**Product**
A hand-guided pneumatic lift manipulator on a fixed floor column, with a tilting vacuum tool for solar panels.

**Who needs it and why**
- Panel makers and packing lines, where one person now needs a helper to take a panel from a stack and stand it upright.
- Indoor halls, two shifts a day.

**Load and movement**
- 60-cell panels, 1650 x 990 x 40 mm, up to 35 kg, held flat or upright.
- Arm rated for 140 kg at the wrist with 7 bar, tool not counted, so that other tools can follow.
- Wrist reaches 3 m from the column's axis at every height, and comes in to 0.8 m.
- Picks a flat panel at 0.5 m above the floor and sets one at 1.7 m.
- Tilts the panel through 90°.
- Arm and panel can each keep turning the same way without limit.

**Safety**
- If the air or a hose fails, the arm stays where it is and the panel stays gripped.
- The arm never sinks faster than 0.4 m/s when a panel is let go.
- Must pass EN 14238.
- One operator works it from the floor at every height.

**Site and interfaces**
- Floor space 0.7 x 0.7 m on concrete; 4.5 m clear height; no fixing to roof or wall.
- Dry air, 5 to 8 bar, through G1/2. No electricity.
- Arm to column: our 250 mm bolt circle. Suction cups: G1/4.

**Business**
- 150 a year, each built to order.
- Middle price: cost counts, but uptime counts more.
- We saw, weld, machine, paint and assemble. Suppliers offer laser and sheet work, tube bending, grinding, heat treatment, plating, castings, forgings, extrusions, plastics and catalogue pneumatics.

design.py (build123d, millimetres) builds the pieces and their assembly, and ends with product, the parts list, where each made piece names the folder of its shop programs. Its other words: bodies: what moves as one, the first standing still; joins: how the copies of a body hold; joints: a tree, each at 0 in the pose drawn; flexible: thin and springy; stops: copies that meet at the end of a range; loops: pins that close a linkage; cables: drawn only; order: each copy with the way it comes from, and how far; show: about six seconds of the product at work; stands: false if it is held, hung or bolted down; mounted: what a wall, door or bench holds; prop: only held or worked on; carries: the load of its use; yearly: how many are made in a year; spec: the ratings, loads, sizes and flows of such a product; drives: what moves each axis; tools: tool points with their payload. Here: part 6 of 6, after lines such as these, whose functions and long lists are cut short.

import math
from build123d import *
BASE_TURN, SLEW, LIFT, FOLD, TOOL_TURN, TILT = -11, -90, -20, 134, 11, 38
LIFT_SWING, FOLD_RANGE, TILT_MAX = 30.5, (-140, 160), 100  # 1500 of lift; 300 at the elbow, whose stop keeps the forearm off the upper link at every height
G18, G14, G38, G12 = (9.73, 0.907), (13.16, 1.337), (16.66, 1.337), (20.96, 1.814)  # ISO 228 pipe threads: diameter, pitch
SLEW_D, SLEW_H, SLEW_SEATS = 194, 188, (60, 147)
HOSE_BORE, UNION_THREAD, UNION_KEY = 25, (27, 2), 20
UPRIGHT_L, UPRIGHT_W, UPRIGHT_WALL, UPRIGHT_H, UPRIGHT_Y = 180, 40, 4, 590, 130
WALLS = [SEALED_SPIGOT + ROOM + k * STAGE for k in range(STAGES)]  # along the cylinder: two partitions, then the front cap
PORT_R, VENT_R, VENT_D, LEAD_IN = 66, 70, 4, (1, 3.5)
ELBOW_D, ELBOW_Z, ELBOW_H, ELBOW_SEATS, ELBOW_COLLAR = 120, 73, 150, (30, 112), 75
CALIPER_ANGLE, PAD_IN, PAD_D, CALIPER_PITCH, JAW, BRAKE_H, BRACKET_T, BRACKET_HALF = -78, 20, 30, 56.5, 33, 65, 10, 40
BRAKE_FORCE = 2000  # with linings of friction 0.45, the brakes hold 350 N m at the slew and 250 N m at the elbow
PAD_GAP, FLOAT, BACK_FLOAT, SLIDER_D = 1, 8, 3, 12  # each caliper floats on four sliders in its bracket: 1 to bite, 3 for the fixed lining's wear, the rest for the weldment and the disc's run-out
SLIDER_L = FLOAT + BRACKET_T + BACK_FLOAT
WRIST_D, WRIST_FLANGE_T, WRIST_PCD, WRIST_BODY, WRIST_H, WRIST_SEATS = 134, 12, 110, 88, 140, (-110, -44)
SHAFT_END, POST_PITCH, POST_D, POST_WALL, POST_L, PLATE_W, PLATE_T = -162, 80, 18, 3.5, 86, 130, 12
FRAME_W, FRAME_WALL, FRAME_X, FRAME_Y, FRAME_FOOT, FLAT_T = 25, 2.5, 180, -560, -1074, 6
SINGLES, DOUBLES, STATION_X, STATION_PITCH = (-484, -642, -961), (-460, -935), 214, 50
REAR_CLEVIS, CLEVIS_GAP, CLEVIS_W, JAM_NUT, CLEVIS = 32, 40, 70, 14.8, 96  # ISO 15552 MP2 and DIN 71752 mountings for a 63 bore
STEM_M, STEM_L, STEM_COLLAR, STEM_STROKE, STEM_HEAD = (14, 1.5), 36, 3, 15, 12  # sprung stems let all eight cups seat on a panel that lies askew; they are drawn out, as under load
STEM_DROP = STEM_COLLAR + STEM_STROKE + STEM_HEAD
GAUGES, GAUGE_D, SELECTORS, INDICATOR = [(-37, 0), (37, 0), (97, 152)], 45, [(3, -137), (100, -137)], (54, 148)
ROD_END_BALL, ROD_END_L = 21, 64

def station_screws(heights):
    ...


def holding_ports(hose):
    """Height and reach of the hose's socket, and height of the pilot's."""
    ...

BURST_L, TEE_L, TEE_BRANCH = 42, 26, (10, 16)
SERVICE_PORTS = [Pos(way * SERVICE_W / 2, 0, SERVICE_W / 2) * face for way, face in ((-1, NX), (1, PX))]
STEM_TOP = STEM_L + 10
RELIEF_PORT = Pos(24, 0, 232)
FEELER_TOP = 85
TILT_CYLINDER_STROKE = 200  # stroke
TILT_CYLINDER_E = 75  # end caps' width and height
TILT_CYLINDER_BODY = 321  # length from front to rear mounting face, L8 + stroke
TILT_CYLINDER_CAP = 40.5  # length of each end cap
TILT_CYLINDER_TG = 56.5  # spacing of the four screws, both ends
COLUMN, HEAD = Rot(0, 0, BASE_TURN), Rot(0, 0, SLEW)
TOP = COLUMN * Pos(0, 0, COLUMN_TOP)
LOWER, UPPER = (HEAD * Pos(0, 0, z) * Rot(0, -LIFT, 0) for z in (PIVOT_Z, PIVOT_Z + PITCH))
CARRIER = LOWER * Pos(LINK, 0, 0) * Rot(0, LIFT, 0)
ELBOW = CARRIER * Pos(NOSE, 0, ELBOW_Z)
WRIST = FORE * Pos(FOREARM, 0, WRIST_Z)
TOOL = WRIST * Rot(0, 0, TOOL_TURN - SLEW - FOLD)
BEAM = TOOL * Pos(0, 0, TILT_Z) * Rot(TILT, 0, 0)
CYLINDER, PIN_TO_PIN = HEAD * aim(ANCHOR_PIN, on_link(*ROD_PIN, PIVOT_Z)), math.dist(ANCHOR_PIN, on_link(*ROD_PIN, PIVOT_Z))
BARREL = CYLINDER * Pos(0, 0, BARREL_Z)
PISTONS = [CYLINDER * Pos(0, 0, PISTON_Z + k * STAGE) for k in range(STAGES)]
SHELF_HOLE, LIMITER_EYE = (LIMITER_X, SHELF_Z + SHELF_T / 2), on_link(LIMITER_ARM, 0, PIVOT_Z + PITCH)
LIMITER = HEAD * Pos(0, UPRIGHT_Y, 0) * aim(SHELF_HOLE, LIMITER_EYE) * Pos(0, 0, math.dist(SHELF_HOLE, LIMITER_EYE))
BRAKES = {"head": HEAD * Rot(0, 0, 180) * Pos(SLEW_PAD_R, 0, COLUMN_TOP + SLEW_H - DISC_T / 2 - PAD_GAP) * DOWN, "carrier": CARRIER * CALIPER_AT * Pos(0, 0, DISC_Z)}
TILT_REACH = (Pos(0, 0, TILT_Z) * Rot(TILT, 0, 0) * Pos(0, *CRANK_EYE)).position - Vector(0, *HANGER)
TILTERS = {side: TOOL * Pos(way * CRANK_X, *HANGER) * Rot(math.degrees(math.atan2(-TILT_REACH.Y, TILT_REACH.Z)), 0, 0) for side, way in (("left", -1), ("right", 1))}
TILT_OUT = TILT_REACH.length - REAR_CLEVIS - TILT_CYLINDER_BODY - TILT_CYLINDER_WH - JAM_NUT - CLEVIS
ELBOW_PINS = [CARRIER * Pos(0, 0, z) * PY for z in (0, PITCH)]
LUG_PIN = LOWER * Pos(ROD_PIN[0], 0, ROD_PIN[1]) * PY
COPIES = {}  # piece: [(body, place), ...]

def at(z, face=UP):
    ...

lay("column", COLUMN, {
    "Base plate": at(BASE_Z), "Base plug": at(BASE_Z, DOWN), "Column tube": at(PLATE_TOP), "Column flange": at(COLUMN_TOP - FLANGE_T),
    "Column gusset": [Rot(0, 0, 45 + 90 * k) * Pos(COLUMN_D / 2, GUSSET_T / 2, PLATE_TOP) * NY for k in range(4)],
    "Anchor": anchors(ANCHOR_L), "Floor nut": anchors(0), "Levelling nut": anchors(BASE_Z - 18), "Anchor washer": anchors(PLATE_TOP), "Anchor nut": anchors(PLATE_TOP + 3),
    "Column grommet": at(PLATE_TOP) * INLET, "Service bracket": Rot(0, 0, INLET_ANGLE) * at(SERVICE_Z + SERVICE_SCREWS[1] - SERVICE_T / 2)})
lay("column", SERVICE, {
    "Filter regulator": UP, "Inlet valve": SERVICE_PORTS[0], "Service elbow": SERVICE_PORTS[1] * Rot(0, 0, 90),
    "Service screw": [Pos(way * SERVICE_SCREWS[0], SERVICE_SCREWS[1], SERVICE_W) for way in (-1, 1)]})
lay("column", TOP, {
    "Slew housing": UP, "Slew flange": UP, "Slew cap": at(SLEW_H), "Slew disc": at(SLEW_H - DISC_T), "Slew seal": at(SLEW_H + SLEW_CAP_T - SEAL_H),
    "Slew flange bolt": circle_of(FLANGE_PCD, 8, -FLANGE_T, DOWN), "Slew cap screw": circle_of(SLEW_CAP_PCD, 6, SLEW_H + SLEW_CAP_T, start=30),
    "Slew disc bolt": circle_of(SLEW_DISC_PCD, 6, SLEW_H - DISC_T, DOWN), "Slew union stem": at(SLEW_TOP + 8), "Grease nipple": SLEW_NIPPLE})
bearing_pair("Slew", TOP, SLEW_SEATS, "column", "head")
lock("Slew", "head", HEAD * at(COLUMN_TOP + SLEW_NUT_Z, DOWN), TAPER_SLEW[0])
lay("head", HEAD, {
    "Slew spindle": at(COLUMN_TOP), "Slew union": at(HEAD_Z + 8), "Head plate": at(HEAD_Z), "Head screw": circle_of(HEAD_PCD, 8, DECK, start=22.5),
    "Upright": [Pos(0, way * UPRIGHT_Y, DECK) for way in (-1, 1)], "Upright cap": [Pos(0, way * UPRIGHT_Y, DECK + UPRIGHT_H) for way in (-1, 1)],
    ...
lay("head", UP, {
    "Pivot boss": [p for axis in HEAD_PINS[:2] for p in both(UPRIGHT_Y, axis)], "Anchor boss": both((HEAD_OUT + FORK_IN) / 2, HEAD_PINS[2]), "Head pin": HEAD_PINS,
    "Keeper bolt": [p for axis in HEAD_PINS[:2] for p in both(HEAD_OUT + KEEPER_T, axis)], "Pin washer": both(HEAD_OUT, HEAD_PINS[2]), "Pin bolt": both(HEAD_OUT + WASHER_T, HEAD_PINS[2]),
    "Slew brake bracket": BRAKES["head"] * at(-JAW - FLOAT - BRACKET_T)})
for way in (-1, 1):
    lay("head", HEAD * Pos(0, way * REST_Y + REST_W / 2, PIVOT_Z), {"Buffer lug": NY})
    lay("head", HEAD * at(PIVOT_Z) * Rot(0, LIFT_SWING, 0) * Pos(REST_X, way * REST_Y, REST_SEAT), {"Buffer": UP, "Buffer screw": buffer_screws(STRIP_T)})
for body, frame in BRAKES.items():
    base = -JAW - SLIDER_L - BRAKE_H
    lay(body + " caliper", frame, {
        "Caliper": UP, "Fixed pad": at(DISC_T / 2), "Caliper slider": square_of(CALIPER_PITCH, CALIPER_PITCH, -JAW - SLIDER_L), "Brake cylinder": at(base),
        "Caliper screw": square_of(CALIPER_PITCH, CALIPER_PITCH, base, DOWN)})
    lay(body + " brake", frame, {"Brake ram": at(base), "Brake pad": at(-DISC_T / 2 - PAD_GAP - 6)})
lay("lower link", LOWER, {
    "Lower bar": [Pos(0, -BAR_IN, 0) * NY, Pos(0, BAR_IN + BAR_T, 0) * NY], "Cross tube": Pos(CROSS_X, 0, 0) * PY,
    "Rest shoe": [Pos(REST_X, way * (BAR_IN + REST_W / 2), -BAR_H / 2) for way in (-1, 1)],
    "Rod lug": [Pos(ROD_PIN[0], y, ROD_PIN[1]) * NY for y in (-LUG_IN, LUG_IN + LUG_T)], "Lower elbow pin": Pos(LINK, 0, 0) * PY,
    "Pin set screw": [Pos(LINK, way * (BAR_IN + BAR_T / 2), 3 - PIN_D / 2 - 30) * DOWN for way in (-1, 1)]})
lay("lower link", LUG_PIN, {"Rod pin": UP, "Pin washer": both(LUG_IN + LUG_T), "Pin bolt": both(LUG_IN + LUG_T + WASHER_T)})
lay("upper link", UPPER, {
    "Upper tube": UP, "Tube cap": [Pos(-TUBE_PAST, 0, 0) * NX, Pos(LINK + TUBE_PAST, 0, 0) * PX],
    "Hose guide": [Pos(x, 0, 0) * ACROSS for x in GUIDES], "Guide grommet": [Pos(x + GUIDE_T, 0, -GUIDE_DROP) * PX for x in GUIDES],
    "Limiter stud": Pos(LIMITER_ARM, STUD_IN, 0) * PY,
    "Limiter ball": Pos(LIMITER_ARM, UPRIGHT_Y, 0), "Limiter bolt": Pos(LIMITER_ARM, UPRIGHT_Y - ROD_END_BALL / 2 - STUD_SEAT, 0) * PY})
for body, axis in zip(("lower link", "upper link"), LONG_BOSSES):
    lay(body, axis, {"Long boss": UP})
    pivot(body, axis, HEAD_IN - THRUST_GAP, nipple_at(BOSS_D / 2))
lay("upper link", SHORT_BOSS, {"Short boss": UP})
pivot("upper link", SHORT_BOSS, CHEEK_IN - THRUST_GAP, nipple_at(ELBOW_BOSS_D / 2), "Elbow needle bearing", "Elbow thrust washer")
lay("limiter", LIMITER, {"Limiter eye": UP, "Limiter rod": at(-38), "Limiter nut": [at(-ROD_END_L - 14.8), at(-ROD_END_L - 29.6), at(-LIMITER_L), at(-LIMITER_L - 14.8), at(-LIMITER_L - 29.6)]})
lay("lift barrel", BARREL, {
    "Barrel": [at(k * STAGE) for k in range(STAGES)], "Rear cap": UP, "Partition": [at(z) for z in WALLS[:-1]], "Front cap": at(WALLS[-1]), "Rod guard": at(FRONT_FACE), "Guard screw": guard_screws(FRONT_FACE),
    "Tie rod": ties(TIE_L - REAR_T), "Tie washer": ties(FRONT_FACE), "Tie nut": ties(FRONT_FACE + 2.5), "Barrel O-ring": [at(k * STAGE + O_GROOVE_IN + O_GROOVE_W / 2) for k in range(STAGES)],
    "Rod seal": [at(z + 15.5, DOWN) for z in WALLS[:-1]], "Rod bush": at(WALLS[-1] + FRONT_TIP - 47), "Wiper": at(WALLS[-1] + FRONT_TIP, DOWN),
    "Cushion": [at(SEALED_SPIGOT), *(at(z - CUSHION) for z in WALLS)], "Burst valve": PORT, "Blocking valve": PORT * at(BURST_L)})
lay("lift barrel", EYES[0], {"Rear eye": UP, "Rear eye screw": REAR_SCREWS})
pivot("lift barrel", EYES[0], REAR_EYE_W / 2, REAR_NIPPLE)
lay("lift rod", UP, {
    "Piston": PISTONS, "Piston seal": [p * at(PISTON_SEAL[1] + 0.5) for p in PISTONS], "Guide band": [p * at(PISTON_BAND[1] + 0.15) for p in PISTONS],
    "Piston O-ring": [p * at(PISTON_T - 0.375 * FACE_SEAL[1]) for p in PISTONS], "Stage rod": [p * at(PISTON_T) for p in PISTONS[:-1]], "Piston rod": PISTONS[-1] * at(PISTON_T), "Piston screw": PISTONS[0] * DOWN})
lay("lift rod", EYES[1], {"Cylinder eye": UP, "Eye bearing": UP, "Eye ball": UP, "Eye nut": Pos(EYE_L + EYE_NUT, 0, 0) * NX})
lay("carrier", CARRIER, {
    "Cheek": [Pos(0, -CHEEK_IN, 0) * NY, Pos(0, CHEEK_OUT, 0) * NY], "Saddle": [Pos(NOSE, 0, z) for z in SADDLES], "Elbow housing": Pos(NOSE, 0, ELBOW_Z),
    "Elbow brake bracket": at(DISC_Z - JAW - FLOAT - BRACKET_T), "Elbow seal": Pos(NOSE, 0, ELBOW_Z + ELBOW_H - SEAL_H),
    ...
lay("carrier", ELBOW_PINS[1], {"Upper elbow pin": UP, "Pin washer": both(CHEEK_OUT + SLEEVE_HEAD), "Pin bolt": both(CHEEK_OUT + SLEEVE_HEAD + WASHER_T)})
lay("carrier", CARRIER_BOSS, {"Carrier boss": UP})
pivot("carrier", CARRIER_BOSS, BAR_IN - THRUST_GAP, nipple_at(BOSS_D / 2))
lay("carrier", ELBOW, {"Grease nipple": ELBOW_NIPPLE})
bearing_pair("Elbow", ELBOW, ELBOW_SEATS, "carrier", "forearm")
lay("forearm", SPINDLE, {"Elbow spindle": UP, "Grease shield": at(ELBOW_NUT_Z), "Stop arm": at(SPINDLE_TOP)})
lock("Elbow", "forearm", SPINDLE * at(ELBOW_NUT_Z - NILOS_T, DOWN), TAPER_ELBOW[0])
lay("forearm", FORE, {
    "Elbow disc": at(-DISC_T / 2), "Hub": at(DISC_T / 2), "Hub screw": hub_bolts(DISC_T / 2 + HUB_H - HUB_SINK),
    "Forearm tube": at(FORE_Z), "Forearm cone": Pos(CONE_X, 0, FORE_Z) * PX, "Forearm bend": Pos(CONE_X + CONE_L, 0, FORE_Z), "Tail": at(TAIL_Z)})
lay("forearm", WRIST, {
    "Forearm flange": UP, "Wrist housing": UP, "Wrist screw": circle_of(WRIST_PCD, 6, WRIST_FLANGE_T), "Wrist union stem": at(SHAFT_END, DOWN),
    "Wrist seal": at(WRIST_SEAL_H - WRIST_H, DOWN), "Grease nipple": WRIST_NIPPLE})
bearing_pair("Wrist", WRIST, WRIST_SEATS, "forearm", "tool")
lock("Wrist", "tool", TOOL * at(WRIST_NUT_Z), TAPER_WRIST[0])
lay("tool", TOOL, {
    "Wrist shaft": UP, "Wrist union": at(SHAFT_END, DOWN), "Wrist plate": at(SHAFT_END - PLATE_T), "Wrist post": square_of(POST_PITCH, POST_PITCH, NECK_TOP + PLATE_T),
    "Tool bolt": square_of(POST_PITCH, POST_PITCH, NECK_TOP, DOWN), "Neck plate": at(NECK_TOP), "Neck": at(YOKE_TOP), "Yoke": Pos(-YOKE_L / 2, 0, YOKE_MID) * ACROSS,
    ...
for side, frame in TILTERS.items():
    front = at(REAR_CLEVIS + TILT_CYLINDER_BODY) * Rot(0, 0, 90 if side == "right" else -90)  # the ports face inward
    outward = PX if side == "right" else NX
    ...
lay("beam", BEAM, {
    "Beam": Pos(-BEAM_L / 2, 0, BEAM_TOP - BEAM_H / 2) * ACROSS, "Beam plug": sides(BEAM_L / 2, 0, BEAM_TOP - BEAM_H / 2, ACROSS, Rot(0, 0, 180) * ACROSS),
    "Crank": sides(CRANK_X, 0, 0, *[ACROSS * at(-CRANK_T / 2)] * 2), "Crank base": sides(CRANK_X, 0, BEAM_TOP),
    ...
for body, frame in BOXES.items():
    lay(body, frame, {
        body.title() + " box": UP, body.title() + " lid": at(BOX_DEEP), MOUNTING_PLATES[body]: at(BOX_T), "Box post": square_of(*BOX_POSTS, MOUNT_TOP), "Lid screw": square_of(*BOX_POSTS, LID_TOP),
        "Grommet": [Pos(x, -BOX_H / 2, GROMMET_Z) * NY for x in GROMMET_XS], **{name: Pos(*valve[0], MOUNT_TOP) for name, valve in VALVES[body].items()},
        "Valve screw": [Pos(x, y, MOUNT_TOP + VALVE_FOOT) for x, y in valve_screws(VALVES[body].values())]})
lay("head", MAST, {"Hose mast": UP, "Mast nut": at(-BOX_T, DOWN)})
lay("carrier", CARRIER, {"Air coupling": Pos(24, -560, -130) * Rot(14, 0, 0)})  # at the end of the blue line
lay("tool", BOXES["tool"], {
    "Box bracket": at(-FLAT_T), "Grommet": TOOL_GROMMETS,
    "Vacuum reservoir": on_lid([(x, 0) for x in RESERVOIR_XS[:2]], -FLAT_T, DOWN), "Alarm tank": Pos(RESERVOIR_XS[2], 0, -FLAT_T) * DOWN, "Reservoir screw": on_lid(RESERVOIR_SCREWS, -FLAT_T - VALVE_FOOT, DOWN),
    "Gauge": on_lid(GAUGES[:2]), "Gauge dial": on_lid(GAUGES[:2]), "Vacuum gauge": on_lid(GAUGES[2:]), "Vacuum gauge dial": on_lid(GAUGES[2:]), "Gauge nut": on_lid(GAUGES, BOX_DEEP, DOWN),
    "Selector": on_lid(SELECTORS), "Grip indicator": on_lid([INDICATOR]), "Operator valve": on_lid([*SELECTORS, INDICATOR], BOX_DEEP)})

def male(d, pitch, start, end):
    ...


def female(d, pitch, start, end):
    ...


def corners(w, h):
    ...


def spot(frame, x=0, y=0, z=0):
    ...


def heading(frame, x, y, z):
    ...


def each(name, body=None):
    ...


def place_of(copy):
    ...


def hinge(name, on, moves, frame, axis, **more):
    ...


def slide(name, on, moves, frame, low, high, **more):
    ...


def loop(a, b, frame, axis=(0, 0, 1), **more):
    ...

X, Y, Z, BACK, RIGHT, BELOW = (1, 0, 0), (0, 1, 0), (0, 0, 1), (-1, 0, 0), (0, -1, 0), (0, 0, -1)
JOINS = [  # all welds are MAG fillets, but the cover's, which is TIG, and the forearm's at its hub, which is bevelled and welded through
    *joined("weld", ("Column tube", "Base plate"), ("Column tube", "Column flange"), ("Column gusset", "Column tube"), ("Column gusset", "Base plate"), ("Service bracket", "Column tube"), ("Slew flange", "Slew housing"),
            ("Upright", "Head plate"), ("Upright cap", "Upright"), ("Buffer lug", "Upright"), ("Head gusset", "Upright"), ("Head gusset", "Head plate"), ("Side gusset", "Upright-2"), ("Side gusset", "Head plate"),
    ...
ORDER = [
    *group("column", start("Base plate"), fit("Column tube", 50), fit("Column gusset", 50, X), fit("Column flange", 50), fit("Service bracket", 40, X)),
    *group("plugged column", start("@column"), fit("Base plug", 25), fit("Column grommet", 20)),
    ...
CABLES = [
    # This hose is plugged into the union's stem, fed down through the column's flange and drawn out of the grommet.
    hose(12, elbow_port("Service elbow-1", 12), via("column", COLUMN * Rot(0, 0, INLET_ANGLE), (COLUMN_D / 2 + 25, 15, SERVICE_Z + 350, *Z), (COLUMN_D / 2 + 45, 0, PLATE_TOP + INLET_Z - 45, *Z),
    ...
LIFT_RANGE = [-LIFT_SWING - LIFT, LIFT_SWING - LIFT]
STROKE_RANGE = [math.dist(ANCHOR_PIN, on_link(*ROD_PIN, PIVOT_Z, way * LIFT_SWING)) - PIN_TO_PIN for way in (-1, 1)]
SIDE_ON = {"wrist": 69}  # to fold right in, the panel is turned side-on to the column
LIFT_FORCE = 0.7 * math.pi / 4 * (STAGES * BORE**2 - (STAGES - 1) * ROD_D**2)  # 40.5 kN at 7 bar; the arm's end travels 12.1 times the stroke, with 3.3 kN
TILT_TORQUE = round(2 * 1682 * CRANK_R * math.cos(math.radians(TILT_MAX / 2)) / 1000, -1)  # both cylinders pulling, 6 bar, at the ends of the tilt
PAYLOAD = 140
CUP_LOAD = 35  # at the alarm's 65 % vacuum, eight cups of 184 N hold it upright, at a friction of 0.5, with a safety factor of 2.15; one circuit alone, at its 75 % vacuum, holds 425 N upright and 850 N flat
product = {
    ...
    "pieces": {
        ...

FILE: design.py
        "Rod seal": {"bought": "pneumatic rod lip seal 40 x 50 x 7", "material": "rubber NBR", "finish": "black rubber", "grams": 5},
        "Wiper": {"bought": "rod wiper 40 x 50 x 7", "material": "rubber NBR", "finish": "black rubber", "grams": 6},
        "Guide band": {"bought": "PTFE piston guide band, split, 160 x 9.7 x 1.5", "material": "PTFE", "finish": "brown plastic", "grams": 26, "flexible": True},
        "Rod bush": {"bought": "wrapped composite bush 40 x 44 x 40", "material": "phosphor bronze", "finish": "bronze", "grams": 80},
        "Tilt bush": {"bought": "flanged composite bush 20 x 23 x 11.5, flange 30", "material": "mild steel strip with sintered bronze and PTFE lining", "finish": "tin-plated steel", "grams": 11},
        "Slew union": {"bought": "rotary air union, one way, push-in 12, 10 bar, with a long keyed stem", "material": "aluminium", "finish": "anodised aluminium", "grams": 340, "threads": [male(*UNION_THREAD, 0, -16)]},
        "Slew union stem": {"bought": "rotary air union, one way, push-in 12, 10 bar, with a long keyed stem", "material": "stainless steel 303", "finish": "stainless steel", "grams": 300},
        "Wrist union": {"bought": "rotary air union, four ways, 10 bar, with a long keyed stem", "material": "aluminium", "finish": "anodised aluminium", "grams": 390, "threads": [male(*UNION_THREAD, 0, -16)]},
        "Wrist union stem": {"bought": "rotary air union, four ways, 10 bar, with a long keyed stem", "material": "stainless steel 303", "finish": "stainless steel", "grams": 250},
        "Service elbow": {"bought": "compact air elbow, G1/2 to 12 mm hose", "material": "brass", "finish": "nickel", "grams": 65, "threads": [male(*G12, 0, -12)]},
        "Burst valve": {"bought": "hose-burst valve G3/8, shuts at 900 l/min", "material": "brass", "finish": "nickel", "grams": 95, "threads": [male(*G38, 0, -9), female(*G38, BURST_L, BURST_L - 11)]},
        "Tilt port elbow": {"bought": "banjo flow control with pilot check valve G3/8, 8 mm tube, pilot 4", "material": "brass", "finish": "nickel", "grams": 90, "threads": [male(*G38, 0, -9)]},
        "Pilot tee": {"bought": "plug-in tee, 8 mm stem and tube, 4 mm branch", "material": "PBT", "finish": "black plastic", "grams": 7},
        "Stem elbow": {"bought": "compact vacuum elbow, G1/8 to 8 mm hose", "material": "brass", "finish": "nickel", "grams": 16, "threads": [male(*G18, 0, -6)]},
        "Vacuum cross": {"bought": "push-in manifold, two separate galleries of three and two ways, 8 mm tube, M8 stud", "material": "brass", "finish": "nickel", "grams": 48, "threads": [male(8, 1.25, 0, -8)]},
        "Vacuum tee": {"bought": "push-in manifold, three ways, 8 mm tube, M8 stud", "material": "brass", "finish": "nickel", "grams": 28, "threads": [male(8, 1.25, 0, -8)]},
        "Inlet valve": {"bought": "lockable venting shut-off valve G1/2 with coupler plug, 10 bar", "material": "brass", "finish": "nickel", "grams": 260, "threads": [male(*G12, 0, -12)]},
        "Air coupling": {"bought": "self-sealing safety air coupling, 10 mm hose", "material": "zinc steel", "finish": "zinc steel", "grams": 90},
        "Air tank": {"bought": "air reservoir 1 l, 11 bar, M12 stud", "material": "mild steel S235", "finish": "black paint", "grams": 1500, "threads": [male(12, 1.75, 0, -16), female(*G14, tuple(RELIEF_PORT.position), tuple((RELIEF_PORT * at(-12)).position))]},
        "Brake cylinder": {"bought": "brake thruster, spring-applied, air-released, twin 63 pistons, 8 stroke, 2000 N, opens at 4 bar", "material": "aluminium", "finish": "anodised aluminium", "grams": 620},
        "Brake ram": {"bought": "brake thruster, spring-applied, air-released, twin 63 pistons, 8 stroke, 2000 N, opens at 4 bar", "material": "stainless steel 303", "finish": "stainless steel", "grams": 330},
        "Brake pad": {"bought": "brake lining 30 x 6, friction 0.45", "material": "moulded brake lining", "finish": "dark grey plastic", "grams": 9},
        "Fixed pad": {"bought": "brake lining 30 x 5, friction 0.45", "material": "moulded brake lining", "finish": "dark grey plastic", "grams": 7},
        "Stop sleeve": {"bought": "polyurethane buffer ring 34 x 70 x 16, 80 Shore A", "material": "polyurethane rubber", "finish": "black rubber", "grams": 58},
        "Buffer": {"bought": "polyurethane buffer bar 90 x 20 x 20, 90 Shore A, bonded on a steel strip, 10 kN lasting", "material": "polyurethane rubber", "finish": "black rubber", "grams": 120},
        "Limiter eye": {"bought": "female rod end M16, right-hand, bore 16, 28.5 kN", "material": "zinc steel", "finish": "zinc steel", "grams": 157, "threads": [female(16, 2, -ROD_END_L, 28 - ROD_END_L)]},
        "Limiter ball": {"bought": "female rod end M16, right-hand, bore 16, 28.5 kN", "material": "bearing steel", "finish": "chrome", "grams": 53},
        "Tilt cylinder": {"bought": "ISO air cylinder 63 x 200, magnetic piston, 1870 N at 6 bar", "material": "aluminium", "finish": "anodised aluminium", "grams": 1980, "threads": [*(female(8, 1.25, (x, y, -TILT_CYLINDER_BODY), (x, y, 16 - TILT_CYLINDER_BODY)) for x, y in corners(TILT_CYLINDER_TG, TILT_CYLINDER_TG)), *(female(*G38, (0, TILT_CYLINDER_E / 2, z), (0, TILT_CYLINDER_E / 2 - 10, z)) for z in (-TILT_CYLINDER_CAP / 2, TILT_CYLINDER_CAP / 2 - TILT_CYLINDER_BODY))]},
        "Tilt rod": {"bought": "ISO air cylinder 63 x 200, magnetic piston, 1870 N at 6 bar", "material": "chromed steel C45", "finish": "chrome", "grams": 920, "threads": [male(16, 1.5, 37, 69)]},
        "Rear clevis": {"bought": "rear clevis ISO 15552 MP2, bore 63", "material": "aluminium", "finish": "anodised aluminium", "grams": 220},
        "Rod clevis": {"bought": "clevis DIN 71752 G16 x 64, M16 x 1.5", "material": "zinc steel", "finish": "zinc steel", "grams": 420, "threads": [female(16, 1.5, 0, 32)]},
        "Hanger pin": {"bought": "grooved clevis pin 16 x 75", "material": "zinc steel", "finish": "zinc steel", "grams": 125},
        "Crank pin": {"bought": "grooved clevis pin 16 x 37", "material": "zinc steel", "finish": "zinc steel", "grams": 65},
        "Yoke plug": {"bought": "ribbed tube plug 60 x 60", "material": "LDPE", "finish": "black plastic", "grams": 16},
        "Frame plug": {"bought": "ribbed tube plug 25 x 25", "material": "LDPE", "finish": "#e8541e plastic", "grams": 3},
        "Beam plug": {"bought": "ribbed tube plug 50 x 40", "material": "LDPE", "finish": "grey plastic", "grams": 10},
        "Base plug": {"bought": "rubber blanking plug for a 170 hole", "material": "rubber NBR", "finish": "black rubber", "grams": 100},
        "Guide grommet": {"bought": "rubber grommet, bore 25, for a 30 hole in 5 mm plate", "material": "rubber NBR", "finish": "black rubber", "grams": 6},
        "Column grommet": {"bought": "rubber grommet, bore 25, for a 30 hole in 9 mm plate", "material": "rubber NBR", "finish": "black rubber", "grams": 8},
        "Ear grommet": {"bought": "rubber grommet, bore 7, for a 12 hole in 10 mm plate", "material": "rubber NBR", "finish": "black rubber", "grams": 2},
        "Safety valve": {"bought": "safety relief valve G1/4, opens at 10 bar", "material": "brass", "finish": "brass", "grams": 45, "threads": [male(*G14, 0, -9)]},
        "Grommet": {"bought": "rubber grommet, bore 20, for a 25 hole", "material": "rubber NBR", "finish": "black rubber", "grams": 4},
        "Grip": {"bought": "foam grip sleeve 20 x 32, cut to length", "material": "foam", "finish": "#3a3a3c rubber", "grams": 60},
        "Single station": {"bought": "pneumatic control station, one 3/2 push-button valve", "material": "PC", "finish": "#d5d6da plastic", "grams": 260, "threads": [*(female(5, 0.8, (x, y, 0), (x, y, 13)) for x, y in corners(2 * (STATION_X - FRAME_X), STATION_PITCH))]},
        "Single station button": {"bought": "pneumatic control station, one 3/2 push-button valve", "material": "PC", "finish": "black plastic", "grams": 10},
        "Tilt station": {"bought": "pneumatic control station, three-position selector, spring-centred, two 3/2 valves", "material": "PC", "finish": "#d5d6da plastic", "grams": 300, "threads": [*(female(5, 0.8, (x, y, 0), (x, y, 13)) for x, y in corners(2 * (STATION_X - FRAME_X), STATION_PITCH))]},
        "Tilt station lever": {"bought": "pneumatic control station, three-position selector, spring-centred, two 3/2 valves", "material": "PC", "finish": "black plastic", "grams": 14},
        "Double station": {"bought": "pneumatic control station, start and stop: two 3/2 push-button valves, one normally closed and one normally open", "material": "PC", "finish": "#d5d6da plastic", "grams": 420, "threads": [*(female(5, 0.8, (x, y, 0), (x, y, 13)) for x, y in corners(2 * (STATION_X - FRAME_X), STATION_PITCH))]},
        "Double station button": {"bought": "pneumatic control station, start and stop: two 3/2 push-button valves, one normally closed and one normally open", "material": "PC", "finish": "black plastic", "grams": 10},
        "Balance regulator": {"bought": "precision air regulator with dial, boxed, 0 to 8 bar", "material": "aluminium", "finish": "#c9c9cc paint", "grams": 650, "threads": [*(female(5, 0.8, (0, y, 0), (0, y, 11)) for y in station_screws([0]))]},
        "Balance knob": {"bought": "precision air regulator with dial, boxed, 0 to 8 bar", "material": "PC", "finish": "black plastic", "grams": 25},
        "Grip valve": {"bought": "air-piloted 3/2 interlock valve with a through port", "material": "aluminium", "finish": "anodised aluminium", "grams": 190, "threads": [*(female(5, 0.8, (0, y, 0), (0, y, 12)) for y in station_screws([0]))]},
        "Brake valve": {"bought": "quick-exhaust valve G1/8", "material": "aluminium", "finish": "anodised aluminium", "grams": 120},
        "Filter regulator": {"bought": "filter-regulator G1/2 with gauge and drain, 5 micron, 10 bar", "material": "aluminium", "finish": "anodised aluminium", "grams": 680, "threads": [*(female(*G12, tuple(p.position), tuple((p * at(-14)).position)) for p in SERVICE_PORTS)]},
        "Check valve": {"bought": "non-return valve, 12 mm tube", "material": "aluminium", "finish": "anodised aluminium", "grams": 130},
        "Supply monitor": {"bought": "pressure-sequence valve 3/2, adjustable, open over 4.4 bar", "material": "aluminium", "finish": "anodised aluminium", "grams": 200},
        "Pilot monitor": {"bought": "pressure-sequence valve 3/2, adjustable, open over 3.4 bar", "material": "aluminium", "finish": "anodised aluminium", "grams": 220},
        "Head manifold": {"bought": "air manifold, six ports", "material": "aluminium", "finish": "anodised aluminium", "grams": 260},
        "Tool manifold": {"bought": "air manifold, ten ports", "material": "aluminium", "finish": "anodised aluminium", "grams": 120},
        "Lift booster": {"bought": "piloted precision regulator, 12 mm tube, relieving, with a piped exhaust", "material": "aluminium", "finish": "anodised aluminium", "grams": 650},
        "Blocking valve": {"bought": "banjo 2/2 blocking valve G3/8, spring-closed, tight both ways, with hand bleed and a 0.5 mm sensing tap, 12 mm tube, pilot 4", "material": "brass", "finish": "nickel", "grams": 150, "threads": [male(*G38, 0, -9)]},
        "Brake pilot valve": {"bought": "air-piloted 3/2 valve G1/4", "material": "aluminium", "finish": "anodised aluminium", "grams": 180},
        "No-load regulator": {"bought": "precision regulator G1/4, 0 to 4 bar", "material": "aluminium", "finish": "anodised aluminium", "grams": 300},
        "Selector valve": {"bought": "air-piloted 3/2 selector valve G1/8, with spring and overriding air return", "material": "aluminium", "finish": "anodised aluminium", "grams": 160},
        "Load limiter": {"bought": "pressure regulator G1/8 with backflow, tamper-proof, sealed at 4.3 bar", "material": "aluminium", "finish": "anodised aluminium", "grams": 190},
        "Release valve": {"bought": "bistable 5/2 valve, air-piloted, on a sub-base with five outlets", "material": "aluminium", "finish": "anodised aluminium", "grams": 200},
        "Ejector": {"bought": "twin venturi ejector with two check valves, air-saving control and silencer, keeps 75 to 85 % vacuum", "material": "aluminium", "finish": "anodised aluminium", "grams": 210},
        "Left vacuum valve": {"bought": "air-piloted 3/2 vacuum valve G1/4, normally open, twin outlets", "material": "aluminium", "finish": "anodised aluminium", "grams": 190},
        "Right vacuum valve": {"bought": "air-piloted 3/2 vacuum valve G1/4, normally open, twin outlets", "material": "aluminium", "finish": "anodised aluminium", "grams": 190},
        "Vacuum alarm": {"bought": "vacuum-operated whistle, two inputs and a muting pilot, sounds under 65 % vacuum on 5 l/min", "material": "aluminium", "finish": "anodised aluminium", "grams": 130},
        "Vacuum reservoir": {"bought": "vacuum reservoir 1 l with foot", "material": "aluminium", "finish": "anodised aluminium", "grams": 380},
        "Lowering throttle": {"bought": "exhaust throttle with silencer, 12 mm tube, lockable, set to 450 l/min at 4 bar", "material": "aluminium", "finish": "anodised aluminium", "grams": 90},
        "Load sensor": {"bought": "pressure-sequence valve 3/2 with timer, adjustable, opens after 2 s under 3.65 bar", "material": "aluminium", "finish": "anodised aluminium", "grams": 260},
        "Run valve": {"bought": "air-piloted 3/2 dump valve G1/4, normally closed, spring return, four outlets", "material": "aluminium", "finish": "anodised aluminium", "grams": 220},
        "Start valve": {"bought": "pneumatic logic element OR on its sub-base, 4 mm tube", "material": "acetal (POM)", "finish": "dark grey plastic", "grams": 45},
        "Hold valve": {"bought": "pneumatic logic element AND on its sub-base, 4 mm tube", "material": "acetal (POM)", "finish": "dark grey plastic", "grams": 45},
        "Vacuum guard": {"bought": "shuttle valve (OR) on its sub-base, 4 mm tube", "material": "acetal (POM)", "finish": "dark grey plastic", "grams": 45},
        "Load memory": {"bought": "pneumatic memory, bistable 5/2, on its sub-base, 4 mm tube", "material": "acetal (POM)", "finish": "dark grey plastic", "grams": 70},
        "Two-hand valve": {"bought": "two-pressure valve (AND) with twin outlets on its sub-base, 4 mm tube", "material": "acetal (POM)", "finish": "dark grey plastic", "grams": 45},
        "Set-down valve": {"bought": "two-pressure valve (AND) on its sub-base, 4 mm tube", "material": "acetal (POM)", "finish": "dark grey plastic", "grams": 45},
        "Grip pulse valve": {"bought": "pneumatic pulse generator, one shot of 0.4 s, on its sub-base, 4 mm tube", "material": "acetal (POM)", "finish": "dark grey plastic", "grams": 55},
        "Alarm check valve": {"bought": "non-return valve with twin outlets on its sub-base, 4 mm tube, bubble-tight", "material": "acetal (POM)", "finish": "dark grey plastic", "grams": 40},
        "Alarm tank": {"bought": "air reservoir 1 l with foot, 11 bar, 4 mm tube", "material": "aluminium", "finish": "anodised aluminium", "grams": 380},
        "Tilt valve": {"bought": "air-piloted 5/3 valve G1/4, exhaust centre, twin outlets", "material": "aluminium", "finish": "anodised aluminium", "grams": 260},
        "Gauge": {"bought": "panel pressure gauge 50, back entry, with ring nut", "material": "ABS", "finish": "black plastic", "grams": 70, "threads": [male(GAUGE_D, 1.5, 0, -20)]},
        "Gauge dial": {"bought": "panel pressure gauge 50, back entry, with ring nut", "material": "aluminium", "finish": "white paint", "grams": 4},
        "Vacuum gauge": {"bought": "panel vacuum gauge 50, 0 to -1 bar, back entry, with ring nut", "material": "ABS", "finish": "black plastic", "grams": 70, "threads": [male(GAUGE_D, 1.5, 0, -20)]},
        "Vacuum gauge dial": {"bought": "panel vacuum gauge 50, 0 to -1 bar, back entry, with ring nut", "material": "aluminium", "finish": "white paint", "grams": 4},
        "Gauge nut": {"bought": "ring nut M45 x 1.5", "material": "PA6", "finish": "black plastic", "grams": 4, "threads": [female(GAUGE_D, 1.5, 0, 6)]},
        "Selector": {"bought": "22 mm selector head", "material": "PA6", "finish": "black plastic", "grams": 20, "threads": [male(22, 1.5, 0, -16)]},
        "Grip indicator": {"bought": "22 mm pneumatic indicator, green", "material": "PC", "finish": "green plastic", "grams": 15, "threads": [male(22, 1.5, 0, -16)]},
        "Operator valve": {"bought": "valve block for a 22 mm head, 4 mm tube", "material": "PA6", "finish": "dark grey plastic", "grams": 45, "threads": [female(22, 1.5, 0, -16)]},
        "Hose mast": {"bought": "bulkhead standpipe M16 x 1.5, 150 long", "material": "brass", "finish": "nickel", "grams": 140, "threads": [male(16, 1.5, 0, -14)]},
        "Vacuum switch": {"bought": "vacuum-operated 3/2 valve, adjustable, set to open over 65 % vacuum, threaded body M16 x 1.5", "material": "brass", "finish": "nickel", "grams": 110, "threads": [male(16, 1.5, -24, FEELER_TOP - 22)]},
        "Panel feeler": {"bought": "sprung plunger valve 3/2 with pad, threaded body M16 x 1.5", "material": "brass", "finish": "nickel", "grams": 190, "threads": [male(16, 1.5, -24, FEELER_TOP - 22)]},
        "Stem sleeve": {"bought": "sprung cup stem M14 x 1.5, 15 stroke, G1/4 and G1/8", "material": "brass", "finish": "nickel", "grams": 40, "threads": [male(*STEM_M, STEM_L, 8)]},
        "Cup stem": {"bought": "sprung cup stem M14 x 1.5, 15 stroke, G1/4 and G1/8", "material": "stainless steel 303", "finish": "stainless steel", "grams": 40, "threads": [female(*G18, STEM_TOP, STEM_TOP - 7.5), female(*G14, -STEM_DROP, 10.2 - STEM_DROP)]},
        "Cup fitting": {"bought": "vacuum suction cup 80 mm, flat, nitrile, G1/4 male, 170 N at 60 % vacuum", "material": "brass", "finish": "nickel", "grams": 25.2, "threads": [male(*G14, 0, 9.5)]},
        "Cup": {"bought": "vacuum suction cup 80 mm, flat, nitrile, G1/4 male, 170 N at 60 % vacuum", "material": "nitrile rubber", "finish": "black rubber", "grams": 28, "flexible": True},
        "Panel frame": {"bought": "solar panel, 60 cells, 1650 x 990 x 40", "material": "aluminium", "finish": "#e6e6ea paint", "grams": 2800, "prop": True},
        "Panel cells": {"bought": "solar panel, 60 cells, 1650 x 990 x 40", "material": "glass", "finish": "#34437f paint", "grams": 16000, "prop": True},
    },

    "bodies": {body: [c for name in COPIES for c in each(name, body)] for body in dict.fromkeys(b for copies in COPIES.values() for b, _ in copies)},
    "joins": JOINS,
    "joints": [
        hinge("slew", "column", "head", TOP * at(SLEW_H / 2), Z),
        hinge("lift", "head", "lower link", LOWER, RIGHT, range=LIFT_RANGE, holds_by=["Piston seal-1", "Barrel-1"]),  # the air behind the pistons holds it, not the seal's friction
        hinge("upper pivot", "head", "upper link", UPPER, RIGHT),
        hinge("carrier pivot", "lower link", "carrier", CARRIER, RIGHT),
        hinge("cylinder pivot", "head", "lift barrel", CYLINDER, RIGHT),
        slide("lift stroke", "lift barrel", "lift rod", BARREL * at(WALLS[-1]), *STROKE_RANGE),
        hinge("limiter pivot", "upper link", "limiter", LIMITER, RIGHT),  # its lower nuts are run down; turned up toward the shelf, they shorten the lift
        hinge("elbow", "carrier", "forearm", ELBOW * at(ELBOW_H / 2), Z, range=[end - FOLD for end in FOLD_RANGE], after=SIDE_ON),
        hinge("wrist", "forearm", "tool", WRIST * at(-WRIST_H / 2), Z),
        hinge("tilt", "tool", "beam", BEAM, X, range=[-TILT, TILT_MAX - TILT]),
        *(hinge(side + " hanger", "tool", side + " tilt barrel", frame, X) for side, frame in TILTERS.items()),
        *(slide(side + " tilt stroke", side + " tilt barrel", side + " tilt rod", frame * at(REAR_CLEVIS + TILT_CYLINDER_BODY), -TILT_OUT, TILT_CYLINDER_STROKE - TILT_OUT) for side, frame in TILTERS.items()),
        slide("slew caliper", "head", "head caliper", BRAKES["head"] * at(-JAW - SLIDER_L / 2), -PAD_GAP, 0, holds_by="load"),  # the thruster lifts each caliper as it bites, and it falls back
        slide("slew brake", "head caliper", "head brake", BRAKES["head"] * at(-JAW - SLIDER_L), 0, PAD_GAP, after={"slew caliper": -PAD_GAP}),
        slide("elbow caliper", "carrier", "carrier caliper", BRAKES["carrier"] * at(-JAW - SLIDER_L / 2), 0, PAD_GAP, holds_by="load"),
        slide("elbow brake", "carrier caliper", "carrier brake", BRAKES["carrier"] * at(-JAW - SLIDER_L), 0, PAD_GAP),
    ],
    "loops": [
        loop("upper link", "carrier", ELBOW_PINS[1]), loop("lift rod", "lower link", LUG_PIN),
        loop("limiter", "head", HEAD * Pos(SHELF_HOLE[0], UPRIGHT_Y, SHELF_HOLE[1]), Y, type="slot", along=heading(LIMITER, *Z)),
        *(loop(side + " tilt rod", "beam", frame * at(TILT_REACH.length), X) for side, frame in TILTERS.items()),
    ],
    "stops": [{"joint": "elbow", "at": end - FOLD, "between": ["Stop arm-1", "Stop sleeve-1"]} for end in FOLD_RANGE]
    + [{"joint": "slew caliper", "at": 0, "between": ["Brake pad-1", "Slew disc-1"]}, {"joint": "elbow caliper", "at": 0, "between": ["Fixed pad-2", "Elbow disc-1"]}]
    + [{"joint": "lift", "at": end, "between": pair} for end, pair in zip(LIFT_RANGE, (["Rest shoe-1", "Buffer-1"], ["Piston-3", "Cushion-4"]))],
    "drives": [
        {"joint": "lift stroke", "by": ["Barrel-1", "Piston-1"], "rated": round(LIFT_FORCE, -2), "peak": round(LIFT_FORCE * 8 / 7, -2), "speed": 30, "brake": True},
        {"joint": "tilt", "by": ["Tilt cylinder-2", "Tilt rod-2"], "rated": TILT_TORQUE, "peak": round(TILT_TORQUE * 8 / 6, -1), "speed": 20, "brake": True},  # the left cylinder gives half of it
        *({"joint": name, "by": [f"Brake cylinder-{k}", f"Brake ram-{k}"], "rated": BRAKE_FORCE, "peak": BRAKE_FORCE, "speed": 20} for k, name in ((1, "slew brake"), (2, "elbow brake"))),  # by their springs
    ],
    # The arm's rating holds at the wrist plate, for any tool. This tool's cups are rated at CUP_LOAD, and the load limiter in its box is sealed for that.
    "tools": [{"on": "Wrist plate-1", "at": spot(TOOL, 0, 0, SHAFT_END - PLATE_T), "payload_kg": PAYLOAD}],
    "carries": [{"on": ["Wrist plate-1"], "newtons": round(9.81 * PAYLOAD)}, {"on": each("Cup fitting"), "newtons": round(9.81 * CUP_LOAD)}],
    "cables": CABLES,
    "order": ORDER,
    "show": [
        {"move": {"lift": -8, "tilt": -TILT}, "seconds": 1.2},
        {"move": {"lift": 38, "elbow": -45}, "seconds": 1.5},
        {"move": {"slew": 55, "elbow": -75, "wrist": 70, "tilt": TILT_MAX - TILT}, "seconds": 2},
        {"move": {"lift": 10}, "seconds": 0.8},
        {"move": {"slew": 0, "lift": 0, "elbow": 0, "wrist": 0, "tilt": 0}, "seconds": 2},
    ],
    "stands": False,
    "mounted": each("Anchor"),
    "spec": {
        "grams": 510000,
        "mates": [["Filter regulator-1", "G1/2"], ["Column flange-1", "PCD 250"], ["Cup stem-1", "G1/4"]],
        "loads": [{"in": "Barrel-1", "bar": 8}],
        "flows": [{"of": "air", "bar": 7, "in": spot(place_of("Blocking valve-1"), holding_ports(12)[1] - 4, 0, holding_ports(12)[0]), "out": spot(PISTONS[-1], PORT_R, 0, -8), "bore": 6}],
    },
}
